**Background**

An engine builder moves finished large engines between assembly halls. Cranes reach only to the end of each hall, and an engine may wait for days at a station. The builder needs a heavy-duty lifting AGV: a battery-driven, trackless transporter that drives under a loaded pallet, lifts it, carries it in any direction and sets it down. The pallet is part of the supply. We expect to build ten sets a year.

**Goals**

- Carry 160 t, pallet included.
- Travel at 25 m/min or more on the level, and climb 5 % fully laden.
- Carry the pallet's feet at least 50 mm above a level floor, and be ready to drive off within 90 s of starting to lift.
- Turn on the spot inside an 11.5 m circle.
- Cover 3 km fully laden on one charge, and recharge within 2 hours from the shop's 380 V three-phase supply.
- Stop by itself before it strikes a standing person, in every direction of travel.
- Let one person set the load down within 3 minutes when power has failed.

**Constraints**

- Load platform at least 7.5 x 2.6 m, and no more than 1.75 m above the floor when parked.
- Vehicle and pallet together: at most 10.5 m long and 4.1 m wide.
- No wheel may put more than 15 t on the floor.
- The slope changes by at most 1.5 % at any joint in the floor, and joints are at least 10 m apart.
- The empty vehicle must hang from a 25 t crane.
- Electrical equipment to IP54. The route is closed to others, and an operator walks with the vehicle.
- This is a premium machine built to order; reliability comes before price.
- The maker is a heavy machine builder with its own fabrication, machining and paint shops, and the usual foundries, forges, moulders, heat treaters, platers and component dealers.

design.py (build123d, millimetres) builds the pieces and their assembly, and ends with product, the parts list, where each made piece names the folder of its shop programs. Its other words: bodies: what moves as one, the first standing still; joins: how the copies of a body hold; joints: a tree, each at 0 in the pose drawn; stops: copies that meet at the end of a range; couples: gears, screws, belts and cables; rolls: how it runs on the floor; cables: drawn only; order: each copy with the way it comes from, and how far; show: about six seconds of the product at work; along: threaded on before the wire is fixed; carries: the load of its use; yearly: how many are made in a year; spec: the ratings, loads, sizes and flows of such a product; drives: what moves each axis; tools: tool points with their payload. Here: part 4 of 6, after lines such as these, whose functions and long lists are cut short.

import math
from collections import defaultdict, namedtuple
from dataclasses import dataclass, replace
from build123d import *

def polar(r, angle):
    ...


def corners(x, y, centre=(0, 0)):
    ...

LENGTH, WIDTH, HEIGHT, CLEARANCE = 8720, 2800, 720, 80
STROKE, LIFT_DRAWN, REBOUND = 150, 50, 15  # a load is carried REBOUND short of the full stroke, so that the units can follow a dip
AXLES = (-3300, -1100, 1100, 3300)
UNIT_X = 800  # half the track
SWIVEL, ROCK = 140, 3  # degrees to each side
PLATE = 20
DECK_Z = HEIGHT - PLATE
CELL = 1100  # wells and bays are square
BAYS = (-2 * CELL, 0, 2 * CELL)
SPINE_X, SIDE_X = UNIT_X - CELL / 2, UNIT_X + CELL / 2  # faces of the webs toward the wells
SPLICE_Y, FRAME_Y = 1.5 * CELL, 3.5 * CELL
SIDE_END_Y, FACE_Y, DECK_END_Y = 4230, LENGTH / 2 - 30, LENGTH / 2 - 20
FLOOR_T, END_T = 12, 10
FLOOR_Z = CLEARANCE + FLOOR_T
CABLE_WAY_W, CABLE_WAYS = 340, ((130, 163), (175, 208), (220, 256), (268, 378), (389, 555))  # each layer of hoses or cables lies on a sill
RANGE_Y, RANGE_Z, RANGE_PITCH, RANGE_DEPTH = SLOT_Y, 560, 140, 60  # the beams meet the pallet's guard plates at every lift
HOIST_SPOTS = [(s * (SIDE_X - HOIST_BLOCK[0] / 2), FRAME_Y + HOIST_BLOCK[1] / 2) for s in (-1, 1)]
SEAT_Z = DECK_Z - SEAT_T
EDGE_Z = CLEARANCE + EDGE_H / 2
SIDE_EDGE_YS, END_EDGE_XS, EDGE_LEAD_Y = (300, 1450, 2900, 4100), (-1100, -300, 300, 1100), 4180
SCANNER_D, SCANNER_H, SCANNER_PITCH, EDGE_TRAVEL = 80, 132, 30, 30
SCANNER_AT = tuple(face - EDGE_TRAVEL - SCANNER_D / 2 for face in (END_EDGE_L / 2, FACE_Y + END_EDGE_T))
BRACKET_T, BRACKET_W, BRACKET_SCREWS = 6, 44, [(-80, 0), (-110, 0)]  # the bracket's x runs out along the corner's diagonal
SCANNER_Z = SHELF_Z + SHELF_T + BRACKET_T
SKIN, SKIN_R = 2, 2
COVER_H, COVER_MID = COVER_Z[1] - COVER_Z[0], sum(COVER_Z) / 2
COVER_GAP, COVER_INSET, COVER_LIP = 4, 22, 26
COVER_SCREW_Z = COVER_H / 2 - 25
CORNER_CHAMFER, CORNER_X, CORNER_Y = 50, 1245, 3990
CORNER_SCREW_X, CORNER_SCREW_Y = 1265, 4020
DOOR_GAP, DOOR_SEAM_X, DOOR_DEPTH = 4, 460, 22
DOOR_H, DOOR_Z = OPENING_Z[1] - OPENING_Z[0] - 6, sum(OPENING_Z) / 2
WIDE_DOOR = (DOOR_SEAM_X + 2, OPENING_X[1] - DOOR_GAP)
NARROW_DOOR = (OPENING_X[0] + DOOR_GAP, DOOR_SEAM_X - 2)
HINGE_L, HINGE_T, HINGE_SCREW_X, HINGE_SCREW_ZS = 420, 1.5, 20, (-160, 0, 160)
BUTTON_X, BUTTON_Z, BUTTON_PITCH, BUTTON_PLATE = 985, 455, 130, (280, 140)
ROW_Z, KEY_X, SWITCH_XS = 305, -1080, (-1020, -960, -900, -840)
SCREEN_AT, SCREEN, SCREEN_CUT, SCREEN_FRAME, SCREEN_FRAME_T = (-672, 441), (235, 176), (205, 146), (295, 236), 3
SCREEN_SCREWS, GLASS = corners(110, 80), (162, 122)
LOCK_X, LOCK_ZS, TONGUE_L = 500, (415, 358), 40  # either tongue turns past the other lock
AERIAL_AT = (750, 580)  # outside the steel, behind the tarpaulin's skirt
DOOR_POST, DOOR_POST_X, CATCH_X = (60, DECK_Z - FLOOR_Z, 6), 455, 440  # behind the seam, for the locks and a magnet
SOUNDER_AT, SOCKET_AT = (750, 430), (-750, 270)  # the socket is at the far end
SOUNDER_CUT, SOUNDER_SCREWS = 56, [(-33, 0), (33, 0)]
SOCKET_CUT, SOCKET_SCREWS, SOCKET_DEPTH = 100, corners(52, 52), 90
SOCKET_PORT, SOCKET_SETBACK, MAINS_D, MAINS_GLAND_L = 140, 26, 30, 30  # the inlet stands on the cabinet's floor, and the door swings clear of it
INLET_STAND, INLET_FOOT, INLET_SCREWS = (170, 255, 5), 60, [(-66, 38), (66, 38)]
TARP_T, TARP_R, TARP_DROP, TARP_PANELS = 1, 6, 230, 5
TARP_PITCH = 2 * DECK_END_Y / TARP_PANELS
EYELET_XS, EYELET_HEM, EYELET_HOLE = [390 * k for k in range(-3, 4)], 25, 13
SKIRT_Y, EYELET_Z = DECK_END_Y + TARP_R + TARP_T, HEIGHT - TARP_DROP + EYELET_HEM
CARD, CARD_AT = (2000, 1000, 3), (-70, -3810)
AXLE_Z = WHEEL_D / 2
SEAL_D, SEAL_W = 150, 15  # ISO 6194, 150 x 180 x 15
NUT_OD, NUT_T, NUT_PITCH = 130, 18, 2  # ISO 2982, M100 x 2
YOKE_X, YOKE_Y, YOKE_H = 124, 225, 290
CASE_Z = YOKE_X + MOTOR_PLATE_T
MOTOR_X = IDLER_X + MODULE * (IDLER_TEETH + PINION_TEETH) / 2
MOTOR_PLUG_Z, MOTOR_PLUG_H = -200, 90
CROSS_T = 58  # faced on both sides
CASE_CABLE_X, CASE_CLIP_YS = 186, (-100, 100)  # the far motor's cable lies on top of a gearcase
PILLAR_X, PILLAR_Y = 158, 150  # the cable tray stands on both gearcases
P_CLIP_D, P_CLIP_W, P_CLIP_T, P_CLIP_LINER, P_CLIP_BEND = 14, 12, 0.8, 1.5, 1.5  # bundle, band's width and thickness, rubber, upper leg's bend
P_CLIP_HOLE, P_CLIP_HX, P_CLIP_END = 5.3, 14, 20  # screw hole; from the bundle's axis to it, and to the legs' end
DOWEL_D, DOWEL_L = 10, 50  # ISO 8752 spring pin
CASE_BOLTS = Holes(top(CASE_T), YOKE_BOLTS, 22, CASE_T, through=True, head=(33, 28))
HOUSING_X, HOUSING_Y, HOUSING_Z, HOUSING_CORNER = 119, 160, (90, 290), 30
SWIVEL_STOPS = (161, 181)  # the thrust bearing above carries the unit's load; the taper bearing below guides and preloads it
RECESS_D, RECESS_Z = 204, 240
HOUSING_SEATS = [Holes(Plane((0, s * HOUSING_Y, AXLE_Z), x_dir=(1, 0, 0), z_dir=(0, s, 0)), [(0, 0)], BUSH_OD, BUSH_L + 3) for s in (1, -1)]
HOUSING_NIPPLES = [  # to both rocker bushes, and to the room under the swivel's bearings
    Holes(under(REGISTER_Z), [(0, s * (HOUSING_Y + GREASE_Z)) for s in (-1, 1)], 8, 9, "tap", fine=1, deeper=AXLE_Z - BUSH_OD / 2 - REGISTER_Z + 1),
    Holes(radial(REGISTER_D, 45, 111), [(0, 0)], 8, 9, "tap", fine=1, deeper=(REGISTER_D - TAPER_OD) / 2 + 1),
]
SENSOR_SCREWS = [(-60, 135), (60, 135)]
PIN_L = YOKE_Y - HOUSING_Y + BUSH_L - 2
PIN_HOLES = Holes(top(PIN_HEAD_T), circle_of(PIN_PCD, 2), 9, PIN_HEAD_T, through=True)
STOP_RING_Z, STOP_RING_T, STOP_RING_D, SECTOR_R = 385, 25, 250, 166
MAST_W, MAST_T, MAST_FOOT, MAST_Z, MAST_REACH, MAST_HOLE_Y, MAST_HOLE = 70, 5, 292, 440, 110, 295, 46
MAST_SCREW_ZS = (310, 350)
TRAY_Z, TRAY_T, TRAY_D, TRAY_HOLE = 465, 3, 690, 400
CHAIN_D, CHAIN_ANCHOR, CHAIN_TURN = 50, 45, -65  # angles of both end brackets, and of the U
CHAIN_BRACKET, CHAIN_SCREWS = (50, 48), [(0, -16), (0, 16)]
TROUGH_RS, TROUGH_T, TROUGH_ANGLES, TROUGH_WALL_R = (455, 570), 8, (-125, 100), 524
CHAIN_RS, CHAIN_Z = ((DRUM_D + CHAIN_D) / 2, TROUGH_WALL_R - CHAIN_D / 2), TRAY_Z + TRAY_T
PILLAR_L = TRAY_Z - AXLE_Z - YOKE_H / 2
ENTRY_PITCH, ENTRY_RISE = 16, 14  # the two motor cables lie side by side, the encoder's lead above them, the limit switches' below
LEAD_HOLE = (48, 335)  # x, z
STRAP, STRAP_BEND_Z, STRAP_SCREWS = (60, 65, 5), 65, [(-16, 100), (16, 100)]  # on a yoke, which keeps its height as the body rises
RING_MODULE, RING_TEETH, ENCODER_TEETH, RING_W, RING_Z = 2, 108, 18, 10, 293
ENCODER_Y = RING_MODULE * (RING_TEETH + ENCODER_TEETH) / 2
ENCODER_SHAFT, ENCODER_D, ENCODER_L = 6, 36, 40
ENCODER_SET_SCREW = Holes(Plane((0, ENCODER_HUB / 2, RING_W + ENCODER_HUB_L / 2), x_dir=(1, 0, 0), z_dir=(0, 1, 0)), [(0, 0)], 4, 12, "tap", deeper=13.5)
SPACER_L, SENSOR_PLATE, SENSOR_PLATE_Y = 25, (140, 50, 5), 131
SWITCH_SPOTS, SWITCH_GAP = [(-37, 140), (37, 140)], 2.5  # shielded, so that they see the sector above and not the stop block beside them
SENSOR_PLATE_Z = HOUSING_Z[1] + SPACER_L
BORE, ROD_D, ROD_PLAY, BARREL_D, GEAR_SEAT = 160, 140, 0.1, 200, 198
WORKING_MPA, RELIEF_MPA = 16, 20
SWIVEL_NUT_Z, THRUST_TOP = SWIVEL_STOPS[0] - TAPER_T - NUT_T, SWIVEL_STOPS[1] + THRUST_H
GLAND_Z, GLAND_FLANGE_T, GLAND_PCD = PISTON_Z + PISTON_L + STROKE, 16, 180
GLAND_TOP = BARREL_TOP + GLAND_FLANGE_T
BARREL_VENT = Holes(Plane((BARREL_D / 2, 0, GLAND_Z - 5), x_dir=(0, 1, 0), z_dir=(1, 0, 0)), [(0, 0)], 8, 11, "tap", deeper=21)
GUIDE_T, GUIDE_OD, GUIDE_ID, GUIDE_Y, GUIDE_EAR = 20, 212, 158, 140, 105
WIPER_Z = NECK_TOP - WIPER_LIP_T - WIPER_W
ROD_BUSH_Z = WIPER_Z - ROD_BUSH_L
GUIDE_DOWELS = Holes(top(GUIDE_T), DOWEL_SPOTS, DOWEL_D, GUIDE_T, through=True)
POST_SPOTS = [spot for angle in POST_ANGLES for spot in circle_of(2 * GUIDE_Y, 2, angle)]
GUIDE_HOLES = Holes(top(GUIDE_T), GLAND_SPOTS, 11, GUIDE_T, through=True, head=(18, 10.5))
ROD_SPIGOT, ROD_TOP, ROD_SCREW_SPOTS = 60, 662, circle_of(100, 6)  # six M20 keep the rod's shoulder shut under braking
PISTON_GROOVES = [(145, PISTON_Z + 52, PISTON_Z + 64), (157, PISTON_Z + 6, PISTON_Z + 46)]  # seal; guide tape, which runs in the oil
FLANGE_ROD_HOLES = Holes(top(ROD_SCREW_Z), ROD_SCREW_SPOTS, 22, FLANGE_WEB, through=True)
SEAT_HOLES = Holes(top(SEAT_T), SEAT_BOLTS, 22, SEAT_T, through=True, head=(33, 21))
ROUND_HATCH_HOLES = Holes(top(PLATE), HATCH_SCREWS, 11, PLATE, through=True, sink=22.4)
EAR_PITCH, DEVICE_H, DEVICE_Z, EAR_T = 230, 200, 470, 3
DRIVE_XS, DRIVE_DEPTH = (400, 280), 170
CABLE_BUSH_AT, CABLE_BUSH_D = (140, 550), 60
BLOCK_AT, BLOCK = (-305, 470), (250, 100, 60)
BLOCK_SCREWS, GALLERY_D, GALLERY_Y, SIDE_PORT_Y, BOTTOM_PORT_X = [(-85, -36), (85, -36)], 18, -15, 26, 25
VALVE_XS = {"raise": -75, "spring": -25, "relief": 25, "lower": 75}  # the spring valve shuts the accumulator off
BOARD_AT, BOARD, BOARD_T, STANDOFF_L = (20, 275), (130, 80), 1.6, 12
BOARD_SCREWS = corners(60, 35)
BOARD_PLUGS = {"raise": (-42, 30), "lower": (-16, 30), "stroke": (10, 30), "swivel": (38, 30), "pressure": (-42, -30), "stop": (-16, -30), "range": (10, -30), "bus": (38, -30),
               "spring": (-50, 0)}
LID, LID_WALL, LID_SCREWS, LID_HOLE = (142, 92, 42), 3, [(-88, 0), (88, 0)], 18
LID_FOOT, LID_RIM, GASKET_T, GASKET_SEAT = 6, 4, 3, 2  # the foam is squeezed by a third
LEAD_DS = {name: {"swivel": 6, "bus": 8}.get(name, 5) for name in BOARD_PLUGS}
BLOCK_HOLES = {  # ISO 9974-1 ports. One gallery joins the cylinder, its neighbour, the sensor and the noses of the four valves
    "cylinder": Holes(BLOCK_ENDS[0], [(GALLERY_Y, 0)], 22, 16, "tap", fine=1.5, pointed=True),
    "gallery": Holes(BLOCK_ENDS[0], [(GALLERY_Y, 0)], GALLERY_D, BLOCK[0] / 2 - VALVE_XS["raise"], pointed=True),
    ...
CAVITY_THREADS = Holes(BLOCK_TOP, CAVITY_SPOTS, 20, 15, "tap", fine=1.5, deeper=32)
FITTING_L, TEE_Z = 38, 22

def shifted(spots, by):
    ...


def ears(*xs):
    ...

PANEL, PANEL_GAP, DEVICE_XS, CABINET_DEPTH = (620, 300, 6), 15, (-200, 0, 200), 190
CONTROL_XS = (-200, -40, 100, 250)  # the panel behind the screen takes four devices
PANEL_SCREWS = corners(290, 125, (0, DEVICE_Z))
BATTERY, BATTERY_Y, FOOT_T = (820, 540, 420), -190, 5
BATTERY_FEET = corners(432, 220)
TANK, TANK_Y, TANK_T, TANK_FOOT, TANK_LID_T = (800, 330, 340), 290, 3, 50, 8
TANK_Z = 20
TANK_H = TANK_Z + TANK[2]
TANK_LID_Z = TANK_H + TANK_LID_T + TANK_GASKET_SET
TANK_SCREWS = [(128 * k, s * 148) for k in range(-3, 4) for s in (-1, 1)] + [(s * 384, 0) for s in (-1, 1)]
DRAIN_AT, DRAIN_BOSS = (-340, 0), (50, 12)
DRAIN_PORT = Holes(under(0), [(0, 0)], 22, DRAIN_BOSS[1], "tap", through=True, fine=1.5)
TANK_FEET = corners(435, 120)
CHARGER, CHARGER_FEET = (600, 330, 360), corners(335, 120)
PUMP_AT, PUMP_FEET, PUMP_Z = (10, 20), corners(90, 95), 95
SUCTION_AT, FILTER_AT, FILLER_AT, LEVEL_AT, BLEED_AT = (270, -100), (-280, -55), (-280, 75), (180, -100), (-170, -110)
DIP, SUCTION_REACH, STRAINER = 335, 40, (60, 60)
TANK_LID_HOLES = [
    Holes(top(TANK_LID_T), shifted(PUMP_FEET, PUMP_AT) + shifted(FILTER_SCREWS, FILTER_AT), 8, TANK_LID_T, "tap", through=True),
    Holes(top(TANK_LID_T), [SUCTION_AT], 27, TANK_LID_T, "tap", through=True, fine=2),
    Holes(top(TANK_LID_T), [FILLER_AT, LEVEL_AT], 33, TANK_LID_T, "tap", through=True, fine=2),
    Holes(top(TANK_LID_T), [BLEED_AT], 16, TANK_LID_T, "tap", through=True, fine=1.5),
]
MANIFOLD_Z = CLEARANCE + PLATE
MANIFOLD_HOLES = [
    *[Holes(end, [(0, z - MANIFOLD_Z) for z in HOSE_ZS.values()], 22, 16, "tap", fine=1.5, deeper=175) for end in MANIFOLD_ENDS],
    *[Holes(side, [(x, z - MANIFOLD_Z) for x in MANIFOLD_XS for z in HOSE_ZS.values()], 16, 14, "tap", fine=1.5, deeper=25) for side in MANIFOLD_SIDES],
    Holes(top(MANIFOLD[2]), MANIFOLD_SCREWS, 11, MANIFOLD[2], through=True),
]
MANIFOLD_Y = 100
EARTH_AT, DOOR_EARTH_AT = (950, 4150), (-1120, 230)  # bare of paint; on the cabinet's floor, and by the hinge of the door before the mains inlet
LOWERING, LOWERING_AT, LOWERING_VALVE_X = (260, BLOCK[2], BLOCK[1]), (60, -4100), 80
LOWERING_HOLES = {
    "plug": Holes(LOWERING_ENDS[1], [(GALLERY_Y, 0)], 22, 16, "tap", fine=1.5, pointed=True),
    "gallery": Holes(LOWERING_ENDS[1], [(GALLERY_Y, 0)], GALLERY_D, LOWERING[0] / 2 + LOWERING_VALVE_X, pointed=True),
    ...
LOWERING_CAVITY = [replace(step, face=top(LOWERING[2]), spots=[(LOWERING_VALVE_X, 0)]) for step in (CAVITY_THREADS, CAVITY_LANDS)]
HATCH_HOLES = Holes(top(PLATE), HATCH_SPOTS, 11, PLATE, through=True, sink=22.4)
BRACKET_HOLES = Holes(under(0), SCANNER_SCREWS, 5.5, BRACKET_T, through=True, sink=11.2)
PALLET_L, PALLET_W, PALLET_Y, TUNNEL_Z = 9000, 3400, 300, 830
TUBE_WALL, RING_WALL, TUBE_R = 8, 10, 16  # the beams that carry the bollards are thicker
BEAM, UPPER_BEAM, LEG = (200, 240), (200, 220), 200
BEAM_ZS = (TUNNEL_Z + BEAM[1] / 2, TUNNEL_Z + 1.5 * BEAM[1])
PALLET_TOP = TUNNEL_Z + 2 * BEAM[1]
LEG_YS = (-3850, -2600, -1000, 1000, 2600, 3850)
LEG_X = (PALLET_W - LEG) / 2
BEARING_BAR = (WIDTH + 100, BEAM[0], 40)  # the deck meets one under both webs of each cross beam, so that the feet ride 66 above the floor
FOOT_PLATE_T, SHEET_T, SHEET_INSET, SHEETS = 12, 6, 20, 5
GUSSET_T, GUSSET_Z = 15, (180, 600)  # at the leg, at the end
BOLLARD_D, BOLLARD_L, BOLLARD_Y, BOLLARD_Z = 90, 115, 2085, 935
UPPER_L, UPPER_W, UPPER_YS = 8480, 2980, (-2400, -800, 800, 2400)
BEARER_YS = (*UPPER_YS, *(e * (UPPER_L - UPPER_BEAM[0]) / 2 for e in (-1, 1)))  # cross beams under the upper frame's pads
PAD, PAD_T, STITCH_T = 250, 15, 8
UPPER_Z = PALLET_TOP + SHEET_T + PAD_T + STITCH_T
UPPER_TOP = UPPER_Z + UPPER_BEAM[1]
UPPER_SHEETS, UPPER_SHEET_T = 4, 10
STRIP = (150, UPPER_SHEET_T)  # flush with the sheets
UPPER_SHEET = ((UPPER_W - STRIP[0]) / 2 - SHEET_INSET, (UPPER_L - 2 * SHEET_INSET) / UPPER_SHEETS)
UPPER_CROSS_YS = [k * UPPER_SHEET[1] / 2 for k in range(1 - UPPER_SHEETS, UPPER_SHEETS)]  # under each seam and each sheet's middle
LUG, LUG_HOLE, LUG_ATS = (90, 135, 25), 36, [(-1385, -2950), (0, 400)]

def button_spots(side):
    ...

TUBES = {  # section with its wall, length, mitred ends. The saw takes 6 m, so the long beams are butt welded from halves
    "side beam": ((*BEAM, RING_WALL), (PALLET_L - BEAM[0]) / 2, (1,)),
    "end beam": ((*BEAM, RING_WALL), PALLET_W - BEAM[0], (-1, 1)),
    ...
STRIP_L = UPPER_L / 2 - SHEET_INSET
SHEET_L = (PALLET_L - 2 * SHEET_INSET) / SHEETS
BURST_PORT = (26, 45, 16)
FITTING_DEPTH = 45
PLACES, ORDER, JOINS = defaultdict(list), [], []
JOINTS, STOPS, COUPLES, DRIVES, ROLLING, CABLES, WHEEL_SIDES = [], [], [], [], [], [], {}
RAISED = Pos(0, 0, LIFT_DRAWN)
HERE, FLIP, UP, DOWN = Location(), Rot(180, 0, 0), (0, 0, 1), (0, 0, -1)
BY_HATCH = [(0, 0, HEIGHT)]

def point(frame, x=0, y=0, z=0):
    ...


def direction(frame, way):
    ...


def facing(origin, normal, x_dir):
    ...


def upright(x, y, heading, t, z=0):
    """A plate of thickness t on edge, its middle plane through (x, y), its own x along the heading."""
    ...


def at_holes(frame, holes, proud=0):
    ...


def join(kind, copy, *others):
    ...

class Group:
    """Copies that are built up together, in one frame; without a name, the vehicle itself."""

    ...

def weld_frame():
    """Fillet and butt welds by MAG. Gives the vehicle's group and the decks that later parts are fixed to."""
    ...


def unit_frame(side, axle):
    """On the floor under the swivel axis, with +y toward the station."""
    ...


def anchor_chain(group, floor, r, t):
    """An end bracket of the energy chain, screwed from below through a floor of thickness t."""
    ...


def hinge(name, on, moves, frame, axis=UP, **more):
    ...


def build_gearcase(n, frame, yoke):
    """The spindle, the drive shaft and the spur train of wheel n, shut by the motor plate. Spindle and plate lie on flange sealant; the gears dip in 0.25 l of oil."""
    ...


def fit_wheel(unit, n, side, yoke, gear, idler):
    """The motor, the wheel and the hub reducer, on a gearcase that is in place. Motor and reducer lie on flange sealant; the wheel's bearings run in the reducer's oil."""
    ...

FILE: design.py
def build_cylinder(unit, k):
    barrel, housing = unit.body, f"housing {k}"
    tube = unit.put("Cylinder barrel")
    kingpin = unit.put("Kingpin", way=DOWN)
    ring = unit.put("Stop ring", Pos(0, 0, STOP_RING_Z), UP, 220)
    join("weld", tube, kingpin, ring)
    gear = unit.put("Swivel ring gear", Pos(0, 0, RING_Z), DOWN, 220)
    join("press", gear, tube)
    unit.insert("Breather", at_holes(HERE, BARREL_VENT), 20)

    rings = [("Taper bearing cup", housing), ("Taper bearing cone", barrel)]
    swivel = Group(f"swivel housing {k}", unit.frame, housing)
    block_ = swivel.put("Swivel housing")
    bushes = [swivel.insert("Rocker bush", [seat.face.location])[0] for seat in HOUSING_SEATS]
    for holes in HOUSING_NIPPLES:
        swivel.insert("Grease nipple", at_holes(HERE, holes), 60)
    cup, cone = swivel.unit([("Thrust bearing housing washer", housing), ("Thrust bearing shaft washer", barrel)], Pos(0, 0, SWIVEL_STOPS[1]), UP, 120)
    seal = swivel.put("Lip seal", Pos(0, 0, RECESS_Z - SEAL_W), UP, 80)  # its lip points outward, and lets air and spent grease out
    unit.take(swivel, DOWN, 200)
    lower_cup, _ = unit.unit(rings, Pos(0, 0, SWIVEL_STOPS[0]) * FLIP, DOWN, 100)
    unit.put("Lock nut", Pos(0, 0, SWIVEL_NUT_Z + NUT_T) * FLIP, DOWN, 60)
    cap = unit.put("Sealing cap", Pos(0, 0, HOUSING_Z[0]), DOWN, 30, housing)
    join("press", block_, *bushes, cup, lower_cup, seal, cap)
    join("press", kingpin, cone)

    piston = Group(f"piston {k}", unit.frame * RAISED, "chassis")
    rod = piston.put("Piston rod")
    piston.steps.append({"put": [piston.place("Piston seal")], "in_place": "opened"})
    piston.steps.append({"put": [piston.place("Guide band", Pos(0, 0, PISTON_GROOVES[1][1] + 0.1))], "in_place": "wound"})
    unit.take(piston, UP, 300)
    guiding = Group(f"gland {k}", unit.frame, barrel)
    gland = guiding.put("Cylinder gland")
    join("press", gland, guiding.put("Rod bush", Pos(0, 0, ROD_BUSH_Z)))
    guiding.steps.append({"put": [guiding.place("Wiper", Pos(0, 0, WIPER_Z))], "in_place": "opened"})  # folded, and let spring open in its groove
    unit.take(guiding, UP, 230)
    on_gland = Pos(0, 0, GLAND_TOP)
    guide = unit.put("Guide plate", on_gland, travel=150)
    for dowel in unit.insert("Spring pin", at_holes(on_gland, GUIDE_DOWELS, -DOWEL_L), 80):
        join("press", dowel, guide, gland, tube)
    unit.insert("Screw M10x40", at_holes(on_gland, GUIDE_HOLES))
    join("press", guide, *unit.insert("Guide bush", [Pos(x, y, GLAND_TOP) for x, y in POST_SPOTS]))
    join("glue", guide, unit.put("Stroke magnet", Pos(0, GUIDE_Y, GLAND_TOP)))
    head = Group(f"rod flange {k}", unit.frame * RAISED, "chassis")
    join("press", head.put("Rod flange"), *[head.put("Guide post", Pos(*spot), DOWN, 60) for spot in POST_SPOTS])
    unit.take(head, UP, 260)
    unit.insert("Screw M20x55", at_holes(RAISED, FLANGE_ROD_HOLES), 90, "chassis")
    unit.put("Burst valve", RAISED * Pos(0, 0, ROD_TOP), body="chassis")
    unit.put("Stroke sensor", RAISED * Pos(0, GUIDE_Y, SEAT_Z), travel=260, body="chassis")

    bridge = Group(f"swivel sensors {k}", unit.frame * Pos(0, 0, SENSOR_PLATE_Z + SENSOR_PLATE[2]), housing)
    bridge.put("Sensor plate", Pos(0, 0, -SENSOR_PLATE[2]))
    bridge.insert("Limit switch", [Pos(x, y) for x, y in SWITCH_SPOTS], 30)
    bridge.unit([("Swivel encoder", None), ("Swivel encoder shaft", f"encoder {k}")], Pos(0, ENCODER_Y), UP, 40)
    on_shaft = Pos(0, ENCODER_Y, RING_Z - SENSOR_PLATE_Z - SENSOR_PLATE[2])
    pinion = bridge.put("Encoder pinion", on_shaft, DOWN, 30, f"encoder {k}")
    bridge.insert("Set screw", at_holes(on_shaft, ENCODER_SET_SCREW), 20, f"encoder {k}")
    unit.step([unit.place("Spacer M6", Pos(x, y, HOUSING_Z[1]), housing) for x, y in SENSOR_SCREWS], (0, 1, 0), 60)
    unit.take(bridge, (0, 1, 0), 80)
    unit.insert("Screw M6x40", [Pos(x, y, SENSOR_PLATE_Z + SENSOR_PLATE[2]) for x, y in SENSOR_SCREWS], 45, housing)

    slide = {"on": "chassis", "moves": barrel, "axis": DOWN} if k > 1 else {"on": barrel, "moves": "chassis", "axis": UP}
    JOINTS.append({"name": f"lift {k}", "type": "slide", **slide, "at": point(unit.frame, z=GLAND_Z), "range": [-LIFT_DRAWN, STROKE - LIFT_DRAWN]})
    STOPS.extend({"joint": f"lift {k}", "at": end, "between": [rod, other]} for end, other in ((-LIFT_DRAWN, kingpin), (STROKE - LIFT_DRAWN, gland)))
    area = math.pi * BORE**2 / 4
    DRIVES.append({"joint": f"lift {k}", "by": [rod, tube] if k > 1 else [tube, rod], "rated": round(area * WORKING_MPA, -3), "peak": round(area * RELIEF_MPA, -3), "speed": 2.5, "brake": True})
    hinge(f"swivel {k}", barrel, housing, unit.frame * Pos(0, 0, AXLE_Z), range=[-SWIVEL, SWIVEL])
    hinge(f"encoder {k}", housing, f"encoder {k}", unit.frame * Pos(0, ENCODER_Y, RING_Z))
    COUPLES.append({"follows": f"encoder {k}", "drive": f"swivel {k}", "ratio": RING_TEETH / ENCODER_TEETH, "between": [pinion, gear]})
    return block_, ring


def build_unit(k, frame):
    """Its screws are of grade 10.9 or better, set in thread locker. Over a pit it comes out downward, by the six bolts under its round hatch."""
    unit, yoke = Group(f"wheel unit {k}", frame, f"barrel {k}"), f"yoke {k}"
    housing, sector = build_cylinder(unit, k)
    members = [Rot(0, 0, turn) * facing((0, YOKE_Y - CROSS_T, AXLE_Z), (0, 1, 0), (-1, 0, 0)) for turn in (0, 180)]
    front = Group(f"cross member {k}", frame, yoke)
    crosses = [front.put("Cross member", members[0])]
    join("weld", stop := front.put("Stop block", Pos(0, 0, AXLE_Z + YOKE_H / 2)), crosses[0])
    unit.take(front, direction(members[0], UP), 100)
    crosses += unit.insert("Cross member", members[1:], 100, yoke)
    for member in members:
        head = member * Pos(0, 0, CROSS_T)
        unit.insert("Rocker pin", [head], PIN_L + 20, yoke)
        unit.insert("Screw M8x20", at_holes(head, PIN_HOLES), 40, yoke)
    mast = facing((0, YOKE_Y, 0), (0, 1, 0), (-1, 0, 0))
    shelf = unit.insert("Cable mast", [mast], 40, yoke)[0]
    unit.insert("Screw M8x16", [mast * Pos(0, z, MAST_T) for z in MAST_SCREW_ZS], 30, yoke)
    join("snap", unit.put("Mast grommet", Pos(0, MAST_HOLE_Y, MAST_Z) * Rot(0, 0, 90), travel=20, body=yoke), shelf)
    if k == len(UNITS):
        unit.insert("Antistatic strap", [mast], 20, yoke)
        unit.insert("Screw M6x16", [mast * Pos(x, z, STRAP[2]) for x, z in STRAP_SCREWS], 30, yoke)
    sides = [Rot(0, 0, turn) * facing((0, 0, AXLE_Z), (1, 0, 0), (0, 1, 0)) for turn in (0, 180)]
    cases = [build_gearcase(n, frame * side, yoke) for n, side in enumerate(sides, 2 * k - 1)]
    for side, (case, *_, sleeves), ends in zip(sides, cases, ((1, 0, 0, 1), (0, 1, 1, 0))):
        unit.take(case, direction(side, UP), 60)
        for sleeve_, end in zip(sleeves, ends):
            join("press", sleeve_, crosses[end])
        unit.insert("Screw M20x80", at_holes(side * Pos(0, 0, CASE_Z), CASE_BOLTS), 110, yoke)
    for y in CASE_CLIP_YS:
        clip = Pos(CASE_CABLE_X, y, AXLE_Z + YOKE_H / 2) * Rot(0, 0, 180)
        unit.unit([("Cable clip", yoke), ("Cable clip liner", yoke)], clip, UP, 30)
        unit.insert("Screw M5x12", [clip * Pos(P_CLIP_HX, 0, 2 * P_CLIP_T + 0.2)], 30, yoke)
    for n, (side, (_, gear, idler, *_)) in enumerate(zip(sides, cases), 2 * k - 1):
        fit_wheel(unit, n, side, yoke, gear, idler)
    tray = Group(f"cable tray {k}", frame * Pos(0, 0, TRAY_Z), yoke)
    join("weld", tray.put("Cable tray"), tray.put("Tray drum", Pos(0, 0, TRAY_T)))
    anchor_chain(tray, Pos(0, 0, TRAY_T), CHAIN_RS[0], TRAY_T)
    unit.insert("Tray pillar", [Pos(x, y, TRAY_Z - PILLAR_L) for x, y in corners(PILLAR_X, PILLAR_Y)], 30, yoke)
    unit.take(tray, UP, 300)
    unit.insert("Screw M8x110", [Pos(x, y, TRAY_Z + TRAY_T) for x, y in corners(PILLAR_X, PILLAR_Y)], 130, yoke)
    hinge(f"rocker {k}", f"housing {k}", yoke, frame * Pos(0, 0, AXLE_Z), (0, 1, 0), range=[-ROCK, ROCK], holds_by="load", **({"after": {f"lift {k}": -30}} if k > 1 else {}))
    STOPS.extend({"joint": f"swivel {k}", "at": s * SWIVEL, "between": [stop, sector]} for s in (-1, 1))
    STOPS.extend({"joint": f"rocker {k}", "at": s * ROCK, "between": [housing, case[3]]} for s, case in zip((1, -1), cases))
    return unit


WALL = facing((0, CELL / 2, 0), (0, 1, 0), (-1, 0, 0))  # a station's bulkhead, in its unit's frame
BOARD_Z = STANDOFF_L + BOARD_T


def fit_station(vehicle, k, frame):
    wall = frame * WALL
    block_ = Group(f"valve block {k}", RAISED * wall * Pos(*BLOCK_AT), "chassis")
    block_.put("Valve block")
    raising, spring, relief, lowering = at_holes(HERE, CAVITY_THREADS)
    block_.insert("Relief valve", [relief], 70)
    block_.insert("Spring valve", [spring], 70)
    block_.insert("Solenoid valve", [raising, lowering], 70)
    link = "Link tee" if abs(UNITS[k - 1][1]) == AXLES[-1] else "Large fitting"
    for port, piece in (("sensor", "Pressure sensor"), ("cylinder", "Large fitting"), ("link", link), ("return", "Hose fitting"), ("supply", "Hose fitting")):
        block_.insert(piece, at_holes(HERE, BLOCK_HOLES[port]), 30)
    vehicle.take(block_, direction(wall, UP), 250, [direction(wall, (60, 0, 0)), *BY_HATCH])
    board = wall * Pos(*BOARD_AT)
    for piece, places in (
        ("Screw M8x75", at_holes(wall * Pos(*BLOCK_AT), BLOCK_HOLES["screws"])),
        ("Accumulator", at_holes(wall * Pos(*BLOCK_AT), BLOCK_HOLES["accumulator"])),
        ("Servo drive", [wall * Pos(x, DEVICE_Z) for x in DRIVE_XS]),
        ("Screw M5x12", [wall * Pos(x, z, EAR_T) for x, z in ears(*DRIVE_XS)]),
        ("Cover gasket", [board]),
        ("Standoff", [board * Pos(x, y) for x, y in BOARD_SCREWS]),
        ("Unit board", [board * Pos(0, 0, STANDOFF_L)]),
        ("Button screw M3x6", [board * Pos(x, y, BOARD_Z) for x, y in BOARD_SCREWS]),
        ("Board cover", [board]),
        ("Screw M5x12", [board * Pos(x, y, LID_FOOT) for x, y in LID_SCREWS]),
        ("Bulkhead grommet", [wall * Pos(*CABLE_BUSH_AT)]),
    ):
        vehicle.insert(piece, places, 250, then=BY_HATCH)
    join("snap", f"Bulkhead grommet-{k}", f"Station bulkhead-{k}")
    join("glue", f"Cover gasket-{k}", f"Station bulkhead-{k}")  # self-adhesive
    for name, spot in BOARD_PLUGS.items():
        spare = name == "range" and abs(UNITS[k - 1][1]) < AXLES[-1]  # only the outer units have a rangefinder
        grommet = vehicle.insert("Blind grommet" if spare else f"Lead grommet {LEAD_DS[name]}", [board * Pos(*spot, LID[2])], 250, then=BY_HATCH)[0]
        join("snap", grommet, f"Board cover-{k}")


def bay_frame(side, y=0):
    """On a bay's floor, with +x toward the spine."""
    return Pos(side * UNIT_X, y, FLOOR_Z) * Rot(0, 0, 90 + 90 * side)


TANK_FRAME = bay_frame(-1) * Pos(0, TANK_Y)
TANK_TOP = TANK_FRAME * Pos(0, 0, TANK_LID_Z + TANK_LID_T)
LOWERING_FRAME = Pos(*LOWERING_AT, FLOOR_Z)
MANIFOLD_FRAME = Pos(0, MANIFOLD_Y, MANIFOLD_Z)


def fit_supply(vehicle):
    manifold = Group("manifold", RAISED * MANIFOLD_FRAME, "chassis")
    manifold.put("Manifold")
    for piece, holes in zip(("Port plug", "Large fitting", "Hose fitting", "Hose fitting"), MANIFOLD_HOLES):
        manifold.insert(piece, at_holes(HERE, holes), 30)
    by_window = [(-UNIT_X, 0, 0), *BY_HATCH]
    vehicle.take(manifold, UP, 120, by_window)
    vehicle.insert("Screw M10x120", at_holes(MANIFOLD_FRAME, MANIFOLD_HOLES[-1]), 140, then=by_window)

    pack = Group("power pack", RAISED * TANK_FRAME, "chassis")
    shell = pack.put("Tank shell", Pos(0, 0, TANK_Z))
    drain = Pos(*DRAIN_AT, TANK_Z - DRAIN_BOSS[1])
    join("weld", shell, pack.put("Drain boss", drain, DOWN), baffle := pack.put("Tank baffle", upright(0, 0, 90, TANK_T, TANK_Z + TANK_T), UP, TANK_H))
    ends = [pack.put("Tank end", facing((s * TANK[0] / 2, 0, 0), (s, 0, 0), (0, s, 0)), (s, 0, 0)) for s in (-1, 1)]
    side = pack.put("Tank side", upright(0, (TANK[1] - TANK_T) / 2, 0, TANK_T), (0, 1, 0))
    join("weld", shell, side, *ends)
    join("weld", side, baffle, *ends)
    join("weld", pack.put("Tank rim", Pos(0, 0, TANK_H)), shell, side, *ends)
    pack.insert("Port plug", at_holes(drain, DRAIN_PORT), 30)
    pack.put("Tank gasket", Pos(0, 0, TANK_H + TANK_LID_T))
    lid = Group("tank lid", RAISED * TANK_TOP, "chassis")
    lid.put("Tank lid", Pos(0, 0, -TANK_LID_T))
    elbow = lid.put("Suction elbow", Pos(*SUCTION_AT), travel=DIP + 20)
    join("press", lid.put("Suction strainer", Pos(*SUCTION_AT, -DIP), DOWN), elbow)
    for piece, spot in (("Level switch", LEVEL_AT), ("Filler breather", FILLER_AT), ("Hose fitting", BLEED_AT), ("Return filter", FILTER_AT), ("Motor pump", PUMP_AT)):
        lid.put(piece, Pos(*spot), travel=DIP)
    lid.insert("Screw M8x16", at_holes(Pos(0, 0, -TANK_LID_T), TANK_LID_HOLES[0], 8), 30)
    pack.take(lid, UP, TANK_H + 20)
    pack.insert("Screw M8x20", [Pos(x, y, TANK_LID_Z + TANK_LID_T) for x, y in TANK_SCREWS], 30)
    vehicle.take(pack, UP, 650)
    vehicle.put("Charger", bay_frame(1) * Pos(0, TANK_Y), travel=650)
    for s, feet in ((-1, TANK_FEET), (1, CHARGER_FEET)):
        vehicle.put("Battery", bay_frame(s) * Pos(0, BATTERY_Y), travel=650)
        vehicle.insert("Screw M10x16", [bay_frame(s) * Pos(x, y, FOOT_T) for x, y in shifted(BATTERY_FEET, (0, BATTERY_Y)) + shifted(feet, (0, TANK_Y))], 30)

    lowering = Group("lowering block", RAISED * LOWERING_FRAME, "chassis")
    lowering.put("Lowering block")
    for piece, port in (("Port plug", "plug"), ("Check fitting", "inlets"), ("Hose fitting", "return")):
        lowering.insert(piece, at_holes(HERE, LOWERING_HOLES[port]), 30)
    lowering.insert("Hand valve", at_holes(HERE, LOWERING_CAVITY[0]), 70)
    by_door = [(150, 0, 0), (0, -400, 0)]
    vehicle.take(lowering, UP, 120, by_door)
    vehicle.insert("Screw M8x110", at_holes(LOWERING_FRAME, LOWERING_HOLES["screws"]), 200, then=by_door)


def end_frame(e):
    """The end at -y as it stands, the end at +y turned round."""
    return Rot(0, 0, 90 + 90 * e)


def on_face(x, z, proud=0):
    return facing((x, -FACE_Y - proud, z), (0, -1, 0), (1, 0, 0))

def panel_frame(e, side):
    return end_frame(e) * facing((side * UNIT_X, -FRAME_Y, 0), (0, -1, 0), (1, 0, 0))


CABINETS = {
    (-1, -1): dict(zip(("Vehicle PLC", "Fuse box", "Safety controller", "Radio receiver"), CONTROL_XS)),
    (-1, 1): dict(zip(("Voltage converter", "Contactor box", "Pump drive"), DEVICE_XS)),
    (1, -1): dict(zip(("Battery manager", "Remote safety module", "Valve relay"), DEVICE_XS)),
}


def fit_cabinets(vehicle):
    for (e, side), devices in CABINETS.items():
        wall = panel_frame(e, side)
        panel = Group(f"device panel {e} {side}", RAISED * wall * Pos(0, 0, PANEL_GAP), "chassis")
        panel.put("Device panel")
        for name, x in devices.items():
            panel.put(name, Pos(x, DEVICE_Z, PANEL[2]))
            panel.insert("Screw M5x8", [Pos(*ear, PANEL[2] + EAR_T) for ear in ears(x)], 30)
        vehicle.insert("Spacer M8", [wall * Pos(x, z) for x, z in PANEL_SCREWS], 520)
        vehicle.take(panel, direction(wall, UP), 520)
        vehicle.insert("Screw M8x35", [wall * Pos(x, z, PANEL_GAP + PANEL[2]) for x, z in PANEL_SCREWS], 520)
    inlet, front, back, t = Group("mains inlet", RAISED * end_frame(1), "chassis"), (0, -1, 0), (0, 1, 0), INLET_STAND[2]
    foot = Pos(SOCKET_AT[0], SOCKET_SETBACK - FACE_Y, FLOOR_Z)
    inlet.put("Inlet stand", foot * facing((0, 0, 0), back, (-1, 0, 0)))
    inlet.put("Charging socket", on_face(*SOCKET_AT, -SOCKET_SETBACK), front, 110)
    inlet.insert("Screw M4x10", [on_face(x, z, -SOCKET_SETBACK - t) * FLIP for x, z in shifted(SOCKET_SCREWS, SOCKET_AT)], 20)
    inlet.insert("Mains gland", [on_face(*SOCKET_AT, -SOCKET_SETBACK - SOCKET_DEPTH) * FLIP], 20)
    vehicle.take(inlet, UP, 100, [(0, 300, 0)])
    vehicle.insert("Screw M8x16", [end_frame(1) * foot * Pos(x, y, t) for x, y in INLET_SCREWS], 300, then=[(0, 200, 0)])


def fit_door(vehicle, e, side, piece, span):
    # A door swings outward once the tarpaulin's skirt is lifted; it is shut at work, and counted with the body
    door = Group(f"door {e} {side} {span[0]}", RAISED * end_frame(e), "chassis")
    leaf = door.put(piece, facing((side * sum(span) / 2, -FACE_Y, DOOR_Z), (0, 1, 0), (-1, 0, 0)))
    wide, front, back = span == WIDE_DOOR, (0, -1, 0), (0, 1, 0)
    edge = side if wide else -side
    pin = facing((side * span[wide], -FACE_Y, DOOR_Z), (0, 0, -edge), (edge, 0, 0))
    join("weld", leaf, door.unit([("Hinge door leaf", None), ("Hinge frame leaf", None)], pin, (edge, 0, 0), 40)[0])  # spot welds

    def mount(parts, x, z, nut, proud=0):
        door.unit([(part, None) for part in parts], on_face(x, z, proud), front, 70)
        door.put(nut, on_face(x, z, -SKIN), back, 60)

    if wide:
        door.put("Button plate", on_face(side * BUTTON_X, BUTTON_Z), front, 20)
        for parts, spot in zip((("Stop button", "Stop button head"), ("Signal lamp",)), button_spots(side)):
            mount(parts, *spot, "Panel nut M22", SKIN)
        for z in LOCK_ZS:
            mount(["Door lock"] + ["Lock key"] * (e < 0 and z == LOCK_ZS[0]), side * LOCK_X, z, "Panel nut M19")
    if piece == "Screen door":
        mount(["Key switch"], KEY_X, ROW_Z, "Panel nut M22")
        for x in SWITCH_XS:
            mount(["Push button"], x, ROW_Z, "Panel nut M16")
        door.put("Screen frame", on_face(*SCREEN_AT), front, 20)
        door.unit([("Touch screen", None), ("Screen glass", None)], on_face(*SCREEN_AT, SCREEN_FRAME_T), front, 70)
        door.insert("Screw M4x10", [on_face(*spot, -SKIN) * FLIP for spot in shifted(SCREEN_SCREWS, SCREEN_AT)], 20)
    if piece == "Sounder door":
        door.put("Sounder", on_face(*SOUNDER_AT), front, 110)
        door.insert("Screw M4x10", [on_face(x, z, -SKIN) * FLIP for x, z in shifted(SOUNDER_SCREWS, SOUNDER_AT)], 20)
        mount(["Aerial"], *AERIAL_AT, "Panel nut M16")
    if piece == "Socket door":
        join("press", door.put("Earth stud", on_face(*DOOR_EARTH_AT) * FLIP, front, 20), leaf)
        door.put("Earth nut", on_face(*DOOR_EARTH_AT, -SKIN) * FLIP, back, 20)
    vehicle.take(door, direction(end_frame(e), front), 120)
    vehicle.insert("Button screw M5x10", [end_frame(e) * on_face(side * span[wide] + edge * HINGE_SCREW_X, DOOR_Z + z, HINGE_T) for z in HINGE_SCREW_ZS], 20)
    if wide:  # the tongues and the magnet go in by the narrow door's opening
        by_door = [direction(end_frame(e), move) for move in ((-side * 250, 0, 0), (0, -200, 0))]
        vehicle.step([vehicle.place("Lock tongue", end_frame(e) * on_face(side * LOCK_X, z) * Rot(0, 0, 90 + 90 * side)) for z in LOCK_ZS], direction(end_frame(e), back), 20, by_door)
        vehicle.insert("Door magnet", [end_frame(e) * on_face(side * CATCH_X, (FLOOR_Z + DECK_Z) / 2, -DOOR_DEPTH)])
    else:
        join("magnet", leaf, f"Door magnet-{len(PLACES['Door magnet'])}")


def fit_sill_guards(vehicle):
    """They come through the next bay's hatch and window, or through a cabinet's door."""
    for axle in AXLES:
        for e in (-1, 1):
            y = axle + e * (CELL - PLATE) / 2
            way_out = [(0, e * CELL / 2, 0), (UNIT_X, 0, 0), *BY_HATCH] if axle + e * CELL in BAYS else [(0, e * 250, 0), (UNIT_X, 0, 80), (0, e * 400, 0)]
            for guard in vehicle.insert("Sill guard", [Pos(0, y, z) for z, _ in CABLE_WAYS], 12, then=way_out):
                join("glue", guard, f"Diaphragm-{2 * AXLES.index(axle) + 1 + (e > 0)}")  # self-adhesive


def fit_guards(vehicle):
    for s in (-1, 1):
        for e in (-1, 1):
            edge = facing((s * (SIDE_X + PLATE), 0, EDGE_Z), (s, 0, 0), (0, e, 0))
            vehicle.insert("Side contact edge", [edge])
            for y, way_out in zip(SIDE_EDGE_YS, (BY_HATCH, [(0, 0, -100)], [(0, 0, -100)], [(0, 0, 200), (0, e * 400, 0)])):
                vehicle.insert("Screw M6x30", [edge * Pos(y, 0, -PLATE) * FLIP], 300, then=way_out)
            finder = facing((s * SIDE_X, e * RANGE_Y, RANGE_Z), (-s, 0, 0), (0, 1, 0))
            vehicle.insert("Rangefinder", [finder], 200, then=BY_HATCH)
            vehicle.insert("Screw M5x12", [finder * Pos(0, y * RANGE_PITCH / 2, EAR_T) for y in (-1, 1)], 200, then=BY_HATCH)
    for e in (-1, 1):
        edge = end_frame(e) * on_face(0, EDGE_Z)
        bracket = end_frame(e) * Pos(SCANNER_AT[0], -SCANNER_AT[1], SCANNER_Z - BRACKET_T) * Rot(0, 0, -45)
        scanner = Group(f"scanner {e}", RAISED * bracket, "chassis")
        scanner.put("Scanner bracket")
        scanner.put("Scanner", Pos(0, 0, BRACKET_T))
        scanner.insert("Countersunk screw M5", at_holes(HERE, BRACKET_HOLES), 30)
        vehicle.take(scanner, direction(bracket, (1, 0, 0)), 200)
        vehicle.insert("Screw M6x16", [bracket * Pos(x, y, BRACKET_T) for x, y in BRACKET_SCREWS], SCANNER_H + 30, then=[direction(bracket, (200, 0, 0))])
        vehicle.insert("End contact edge", [edge])
        vehicle.insert("Screw M6x20", [edge * Pos(x, 0, -END_T) * FLIP for x in END_EDGE_XS], 60, then=[(0, 0, 200), (0, e * 200, 0)])
    vehicle.insert("Earth screw", [Pos(*EARTH_AT, FLOOR_Z)], 200, then=[(0, 400, 0)])


def close_body(vehicle, decks):
    for s in (-1, 1):
        for y in BAYS:
            hatch = Pos(s * UNIT_X, y, DECK_Z)
            vehicle.put("Bay hatch", hatch)
            vehicle.insert("Countersunk screw", at_holes(hatch, HATCH_HOLES))
        for y in sorted(AXLES + BAYS):
            cover = facing((s * WIDTH / 2, y, COVER_MID), (-s, 0, 0), (0, -s, 0))
            piece = "Side cover" if abs(y) != BAYS[2] else "Right window cover" if s * y < 0 else "Left window cover"
            vehicle.put("Vent cover" if (s, y) == (1, 0) else piece, cover, (s, 0, 0), 50)
            vehicle.insert("Button screw M8x12", [cover * Pos(u, v) * FLIP for u, v in corners(CELL / 2 - COVER_INSET, COVER_SCREW_Z)], 30)
    for e in (-1, 1):
        for s in (-1, 1):
            middle = (s * (WIDTH - CORNER_CHAMFER) / 2, CORNER_CHAMFER / 2 - FACE_Y - SKIN, COVER_MID)
            vehicle.put("Scanner cover" if s > 0 else "Corner cover", end_frame(e) * facing(middle, (-s, 1, 0), (-1, -s, 0)), direction(end_frame(e), (s, -1, 0)), 80)
            heights = [COVER_MID + v * COVER_SCREW_Z for v in (-1, 1)]
            vehicle.insert("Button screw M8x12", [end_frame(e) * on_face(s * CORNER_SCREW_X, z, SKIN) for z in heights], 30)
            vehicle.insert("Button screw M8x12", [end_frame(e) * facing((s * WIDTH / 2, -CORNER_SCREW_Y, z), (s, 0, 0), (0, 1, 0)) for z in heights], 30)
            fit_door(vehicle, e, s, "Sounder door" if s > 0 else "Screen door" if e < 0 else "Socket door", WIDE_DOOR)
            fit_door(vehicle, e, s, "Narrow door", NARROW_DOOR)
    vehicle.insert("Hoist plug", [end_frame(e) * Pos(*spot, HEIGHT) for e in (-1, 1) for spot in HOIST_SPOTS])
    tarp = Group("tarpaulin", RAISED * Pos(0, 0, HEIGHT + TARP_T), "chassis")
    panels = []
    for k in range(TARP_PANELS):
        where = Pos(0, (k - TARP_PANELS // 2) * TARP_PITCH) * Rot(0, 180, 180 * (k > TARP_PANELS // 2))
        panels.append(tarp.put(("Tarpaulin panel", "Tarpaulin window panel", "Tarpaulin end")[abs(k - TARP_PANELS // 2)], where, (0, 1, 0)))
    for pair in zip(panels, panels[1:]):
        join("sew", *pair)
    for e, panel in ((-1, panels[0]), (1, panels[-1])):
        hem = [end_frame(e) * facing((x, -SKIRT_Y, EYELET_Z - HEIGHT - TARP_T), (0, -1, 0), (1, 0, 0)) for x in EYELET_XS]
        join("crimp", panel, *tarp.insert("Eyelet", hem, 20))
    vehicle.take(tarp, UP, 300)
    join("rests", panels[TARP_PANELS // 2], decks[0])
    join("rests", vehicle.put("Card sheet", Pos(*CARD_AT, HEIGHT + TARP_T)), panels[0])


def weld_pallet():
    """Fillet and butt welds by MAG. Long beams are keyed by their side and their end."""
    pallet, sides = Group("pallet", Pos(0, PALLET_Y), "pallet"), (-1, 1)
    end_of = lambda y: math.copysign(1, y)

    def ring(kind, length, width, section, z):
        long, short = {}, {}
        for s in sides:
            for e in sides:
                long[s, e] = pallet.put(f"{kind} side beam", facing((s * (width - section[0]) / 2, e * (length - section[0]) / 4, z), (0, 0, -s * e), (0, e, 0)), UP, 300)
            join("weld", long[s, -1], long[s, 1])
        for e in sides:
            short[e] = pallet.put(f"{kind} end beam", Pos(0, e * (length - section[0]) / 2, z) * Rot(0, 0, 90 - 90 * e), UP, 300)
            join("weld", short[e], *[long[s, e] for s in sides])
        return long, short

    def tier(z, cross_ys):
        long, short = ring("Pallet", PALLET_L, PALLET_W, BEAM, z)
        for y in cross_ys:
            join("weld", pallet.put("Pallet cross beam", Pos(0, y, z), UP, 300), *[long[s, end_of(y)] for s in sides])
        return long | short

    lower = tier(BEAM_ZS[0], LEG_YS)
    for s in sides:
        legs = {}
        for y in LEG_YS:
            legs[y] = pallet.put("Pallet leg", Pos(s * LEG_X, y, (TUNNEL_Z + FOOT_PLATE_T) / 2) * Rot(0, 90, 0), DOWN)
            join("weld", legs[y], lower[s, end_of(y)], pallet.put("Foot plate", Pos(s * LEG_X, y), DOWN))
        guard_x = s * (LEG_X - LEG / 2 - GUSSET_T / 2)
        join("weld", pallet.put("Mid guard plate", upright(guard_x, 0, 90, GUSSET_T), (-s, 0, 0)), *[legs[y] for y in LEG_YS[2:4]])
        for e in sides:
            join("weld", pallet.put("End guard plate", upright(guard_x, 0, 90 * e, GUSSET_T), (-s, 0, 0)), *[legs[e * y] for y in LEG_YS[3:]])
            gusset = pallet.put("Pallet gusset", upright(s * (PALLET_W / 2 - TUBE_R - GUSSET_T / 2), 0, 90 * e, GUSSET_T), (s, 0, 0))
            join("weld", gusset, legs[e * LEG_YS[-1]], lower[s, e])
            root = facing((s * PALLET_W / 2, e * BOLLARD_Y, BOLLARD_Z), (s, 0, 0), (0, s, 0))
            join("weld", pallet.insert("Bollard", [root])[0], lower[s, e], pallet.insert("Sling keeper", [root * Pos(0, 0, BOLLARD_L)])[0])
    for n, y in enumerate(LEG_YS, 1):
        join("weld", pallet.put("Bearing bar", Pos(0, y, TUNNEL_Z - BEARING_BAR[2]), DOWN), f"Pallet cross beam-{n}")
    upper = tier(BEAM_ZS[1], BEARER_YS)
    for key, beam in upper.items():
        join("weld", beam, lower[key])
    sheets = []
    for k in range(SHEETS):
        y = (k - SHEETS // 2) * SHEET_L
        sheets.append(pallet.put("Pallet sheet", Pos(0, y, PALLET_TOP)))
        join("weld", sheets[-1], *[upper[s, end_of(y)] for s in sides])
    sheet_at = lambda y: sheets[round(y / SHEET_L) + SHEETS // 2]

    seat, packing, shims = PALLET_TOP + SHEET_T, {}, defaultdict(list)
    for e in sides:
        where = Rot(0, 0, 90 - 90 * e) * Pos(0, (UPPER_L - PAD) / 2, seat)
        strip = pallet.put("End packing", where)
        packing[e] = pallet.put("Stitch strip", where * Pos(0, 0, PAD_T))
        join("weld", strip, sheet_at(e * UPPER_L / 2), packing[e])
    for s in (-1, 0, 1):
        for y in UPPER_YS:
            where = Pos(s * (UPPER_W - PAD) / 2, y, seat)
            pad, shim = pallet.put("Frame pad", where), pallet.put("Pad shim", where * Pos(0, 0, PAD_T))
            join("weld", pad, sheet_at(y), shim)
            shims[s, end_of(y)].append(shim)
    middle = UPPER_Z + UPPER_BEAM[1] / 2
    long, short = ring("Upper", UPPER_L, UPPER_W, UPPER_BEAM, middle)
    centre = {e: pallet.put("Upper centre beam", Pos(0, e * TUBES["upper centre beam"][1] / 2, middle) * Rot(0, 0, 90), UP, 300) for e in sides}
    join("weld", *centre.values())
    for key, beam in long.items():
        join("weld", beam, *shims[key])
    for s in sides:
        for y in UPPER_CROSS_YS:
            join("weld", pallet.put("Upper cross beam", Pos(s * (UPPER_W - UPPER_BEAM[0]) / 4, y, middle), UP, 300), long[s, end_of(y)], centre[end_of(y)])
    strips, tops = {}, {}
    for e in sides:
        strips[e] = pallet.put("Centre strip", Pos(0, e * STRIP_L / 2, UPPER_TOP) * Rot(0, 0, 90))
        join("weld", short[e], packing[e])
        join("weld", centre[e], short[e], strips[e], *shims[0, e])
    for s in sides:
        for k in range(UPPER_SHEETS):
            y = (k + 0.5 - UPPER_SHEETS / 2) * UPPER_SHEET[1]
            tops[s, k] = pallet.put("Upper sheet", Pos(s * (STRIP[0] + UPPER_SHEET[0]) / 2, y, UPPER_TOP) * Rot(0, 0, 90))
            join("weld", tops[s, k], long[s, end_of(y)], strips[end_of(y)], *[tops[s, k - 1]] if k else [])
    for (x, y), base in zip(LUG_ATS, (tops[-1, 0], strips[1])):
        join("weld", pallet.put("Lashing lug", upright(x, y, 0, LUG[2], UPPER_TOP + UPPER_SHEET_T)), base)
    return pallet


UNITS = [(side, axle) for axle in AXLES for side in (-1, 1)]
PALLET_GAP = TUNNEL_Z - BEARING_BAR[2] - (HEIGHT + LIFT_DRAWN + TARP_T + CARD[2])


def lay_out():
    vehicle, decks = weld_frame()
    fit_sill_guards(vehicle)
    fit_guards(vehicle)
    for k, (side, axle) in enumerate(UNITS, 1):
        frame = unit_frame(side, axle)
        anchor_chain(vehicle, frame * Pos(0, 0, CHAIN_Z), CHAIN_RS[1], TROUGH_T)
        vehicle.take(build_unit(k, frame), DOWN, 700)
        vehicle.insert("Screw M20x55", at_holes(frame * Pos(0, 0, SEAT_Z), SEAT_HOLES), 90)
        fit_station(vehicle, k, frame)
        vehicle.put("Round hatch", frame * Pos(0, 0, DECK_Z))
        vehicle.insert("Countersunk screw", at_holes(frame * Pos(0, 0, DECK_Z), ROUND_HATCH_HOLES))
    fit_supply(vehicle)
    fit_cabinets(vehicle)
    close_body(vehicle, decks)
    vehicle.take(weld_pallet(), UP, 900)
    JOINTS.append({"name": "pallet", "type": "slide", "on": "barrel 1", "moves": "pallet", "at": [0, PALLET_Y, TUNNEL_Z], "axis": UP, "range": [0, 900], "loose": True})


lay_out()

# ---------------------------------------------------------------- cables and hoses

POWER, SIGNAL, BUS, HOSE, EARTH = "orange rubber", "grey rubber", "violet rubber", "black rubber", "green rubber"
DEVICE_BOTTOM, PANEL_Y = DEVICE_Z - DEVICE_H / 2, FRAME_Y + PANEL_GAP + PANEL[2]
DEVICE_Y, FITTING_Y = PANEL_Y + CABINET_DEPTH, FACE_Y - FITTING_DEPTH
LANE_PITCH, POWER_Z, BUS_Z, VALVE_Z, LINK_Z = 35, 230, 275, 284, 310
LOWERING_LANES, BLEED_LANE, CROSSING_Z = {(-1, 1): -36, (-1, -1): -18, (1, -1): 0, (1, 1): 18}, 38, 460  # by side and end


def on(body, frame, *spots):
    return [(body, Vector(point(frame, *spot))) for spot in spots]


def fixed(*spots, frame=HERE):
    return on("chassis", RAISED * frame, *spots)


def lay(d, finish, route):
    """Straight runs from corner to corner, each corner bent round at a little over three diameters. A point with a heading of its own lies on a curve."""
    ways = [(b[1] - a[1]).normalized() for a, b in zip(route, route[1:])]
    through = [(*route[0], ways[0])[:3]]
    for (body, corner, *heading), before, after in zip(route[1:], ways, ways[1:]):
        setback = 0 if heading else 3.2 * d * math.tan(math.radians(before.get_angle(after)) / 2)
        through += [(body, corner - before * setback, before), (body, corner + after * setback, after)] if setback > 0.5 else [(body, corner, *(heading or [after]))]
    through.append((*route[-1], ways[-1])[:3])
    CABLES.append({"d": d, "finish": finish, "through": [[body, [round(v, 1) for v in at], [round(v, 3) for v in way]] for body, at, way in through]})


def beside(path, by):
    """The path, shifted to its left in plan."""
    lefts = [Vector(a[1] - b[1], b[0] - a[0]).normalized() for a, b in zip(path, path[1:])]
    mitres = [(before + after) / (1 + before.dot(after)) for before, after in zip(lefts[:1] + lefts, lefts + lefts[-1:])]
    return [tuple(Vector(*spot) + mitre * by) for spot, mitre in zip(path, mitres)]


def chain_run(frame, yoke, left=0, rise=0):
    """From the back of the frame's bracket along the trough, round the U and along the drum to the back of the tray's; beside the chain's axis by left and rise."""
    (inner, outer), half = CHAIN_RS, CHAIN_BRACKET[0] / 2
    bend, z = (outer - inner) / 2, CHAIN_Z + CHAIN_D / 2
    outward = lambda angle: Rot(0, 0, angle) * Pos(outer, 0, z + LIFT_DRAWN) * Rot(0, 0, -90)
    inward = lambda angle: Rot(0, 0, angle) * Pos(inner, 0, z) * Rot(0, 0, 90)
    turning = lambda angle, high, dip=0: Rot(0, 0, CHAIN_TURN) * Pos(inner + bend, 0, z + high * LIFT_DRAWN) * Rot(0, 0, -90 - angle) * Pos(0, bend) * Rot(0, dip, 0)
    angles = [CHAIN_ANCHOR + (CHAIN_TURN - CHAIN_ANCHOR) * k / 5 for k in range(1, 6)]
    still = [outward(CHAIN_ANCHOR) * Pos(x, 0) for x in (-half, half)] + [outward(angle) for angle in angles] + [turning(50, 1)]
    moving = [turning(95, 0.5, 25), turning(140, 0)] + [inward(angle) for angle in angles[::-1]] + [inward(CHAIN_ANCHOR) * Pos(x, 0) for x in (-half, half)]
    return [(body, Vector(point(frame * link, 0, left, rise)), Vector(direction(frame * link, (1, 0, 0)))) for body, links in (("chassis", still), (yoke, moving)) for link in links]


def wire_station(k, frame):
    """Leads between a unit and its station. Places are in the unit's frame, where the bulkhead stands at y = wall."""
    wall, yoke, housing = CELL / 2, f"yoke {k}", f"housing {k}"
    here = lambda *spots: fixed(*spots, frame=frame)
    bush_x, bush_z = -CABLE_BUSH_AT[0], CABLE_BUSH_AT[1]
    block_x, block_y, block_z = -BLOCK_AT[0], wall + BLOCK[2] / 2, BLOCK_AT[1]

    def plug(name, y):
        x, z = -BOARD_AT[0] - BOARD_PLUGS[name][0], BOARD_AT[1] + BOARD_PLUGS[name][1]
        return x, [(x, y, z), (x, wall + BOARD_Z, z)]

    def loop(bay_y, left=0, rise=0):
        """From the bay through the bulkhead's entry and the chain, to above the mast's entry."""
        z, hanging_y = CHAIN_Z + CHAIN_D / 2 + rise, 470
        tangent = lambda r, y: ((r - y * polar(1, CHAIN_ANCHOR)[1]) / polar(1, CHAIN_ANCHOR)[0], y, z)
        (inner, outer), entry_z = CHAIN_RS, bush_z + rise
        before = beside([(bush_x, bay_y, entry_z), (bush_x, hanging_y, entry_z), tangent(outer, hanging_y), (*polar(outer, CHAIN_ANCHOR), z)], left)
        after = beside([(*polar(inner, CHAIN_ANCHOR), z), tangent(inner, MAST_HOLE_Y), (-rise, MAST_HOLE_Y, z)], left)
        return here(*before[:-1]) + chain_run(frame, yoke, left, rise) + on(yoke, frame, *after[1:])

    lay(CHAIN_D, "black plastic", chain_run(frame, yoke)[1:-1])  # the chain's links are drawn as one sleeve round its cables
    plug_x, plug_z, front = YOKE_X + MOTOR_PLUG_Z, AXLE_Z + MOTOR_PLUG_H, wall + DRIVE_DEPTH
    clip_z = AXLE_Z + YOKE_H / 2 + P_CLIP_T + P_CLIP_LINER + P_CLIP_D / 2
    near, far = MAST_HOLE_Y + ENTRY_PITCH / 2, MAST_HOLE_Y - ENTRY_PITCH / 2
    tails = [
        [(0, far, clip_z), (CASE_CABLE_X, far, clip_z), (CASE_CABLE_X, -MOTOR_X, clip_z), (-plug_x, -MOTOR_X, clip_z), (-plug_x, -MOTOR_X, plug_z)],
        [(0, near, 385), (plug_x, MOTOR_X, 360), (plug_x, MOTOR_X, plug_z)],
    ]
    for x, y, s, tail in zip(DRIVE_XS, (front + 80, front + 55), (1, -1), tails):
        lay(14, POWER, here((-x, front, bush_z), (-x, y, bush_z)) + loop(y, s * ENTRY_PITCH / 2) + on(yoke, frame, *tail))
    x, end = plug("swivel", 640)
    lead_x, lead_z = -LEAD_HOLE[0], LEAD_HOLE[1]
    lay(6, BUS, here(*end[::-1], (x, 640, bush_z + ENTRY_RISE)) + loop(640, rise=ENTRY_RISE)
        + on(yoke, frame, (-ENTRY_RISE, MAST_HOLE_Y, 400), (lead_x, 260, lead_z)) + on(housing, frame, (lead_x, ENCODER_Y, lead_z), (-ENCODER_D / 2, ENCODER_Y, lead_z)))
    (left_x, y), (right_x, _) = shifted(SWITCH_SPOTS, (0, 6))
    lay(3, SIGNAL, on(housing, frame, (left_x, y, 350), (left_x, y + 11, 350), (right_x, y + 11, 350), (right_x, y, 350)))
    lay(6, SIGNAL, here(*[(-DRIVE_XS[1], front + out, bush_z - ENTRY_RISE) for out in (0, 30)]) + loop(front + 30, rise=-ENTRY_RISE)
        + on(yoke, frame, (ENTRY_RISE, MAST_HOLE_Y, 420), (22, 312, 370), (-lead_x, 290, lead_z)) + on(housing, frame, (-lead_x, y + 16, lead_z), (right_x, y, lead_z)))
    x, end = plug("stroke", 670)
    lay(5, SIGNAL, here((0, GUIDE_Y + 12, SEAT_Z + 10), (0, 670, SEAT_Z + 10), (x, 670, 600), *end))
    for name, y in (("raise", 660), ("spring", 652), ("lower", 645)):
        (x, end), valve_x, z = plug(name, y), block_x - VALVE_XS[name], block_z + BLOCK[1] / 2 + 33
        lay(5, SIGNAL, here((valve_x, block_y + 34, z), (valve_x, block_y + 50, z), (valve_x, y, z + 55), (x, y, z + 55), *end))
    x, end = plug("pressure", 640)
    sensor_x = block_x - BOTTOM_PORT_X
    lay(5, SIGNAL, here((sensor_x, block_y, block_z - BLOCK[1] / 2 - 62), (sensor_x, block_y, end[0][2]), (sensor_x, 640, end[0][2]), *end))
    x, y, z = BURST_PORT
    lay(20, HOSE, here((x, y, ROD_TOP + z), (x, block_y + 20, ROD_TOP + z), (x, block_y, block_z + GALLERY_Y), (block_x - BLOCK[0] / 2 - FITTING_L, block_y, block_z + GALLERY_Y)))
    first, second = (-x for x in DRIVE_XS)
    lay(12, POWER, here((first + 22, 620, DEVICE_BOTTOM), (first + 22, 620, 300), (second, 620, 300), (second, 620, DEVICE_BOTTOM)))
    lay(8, BUS, here((first + 22, 690, DEVICE_BOTTOM), (first + 22, 690, 320), (second - 20, 690, 320), (second - 20, 690, DEVICE_BOTTOM)))
    x, end = plug("bus", 660)
    lay(8, BUS, here((second + 20, 660, DEVICE_BOTTOM), (second + 20, 660, end[0][2]), *end))
    return plug("range", 700), plug("stop", 700)
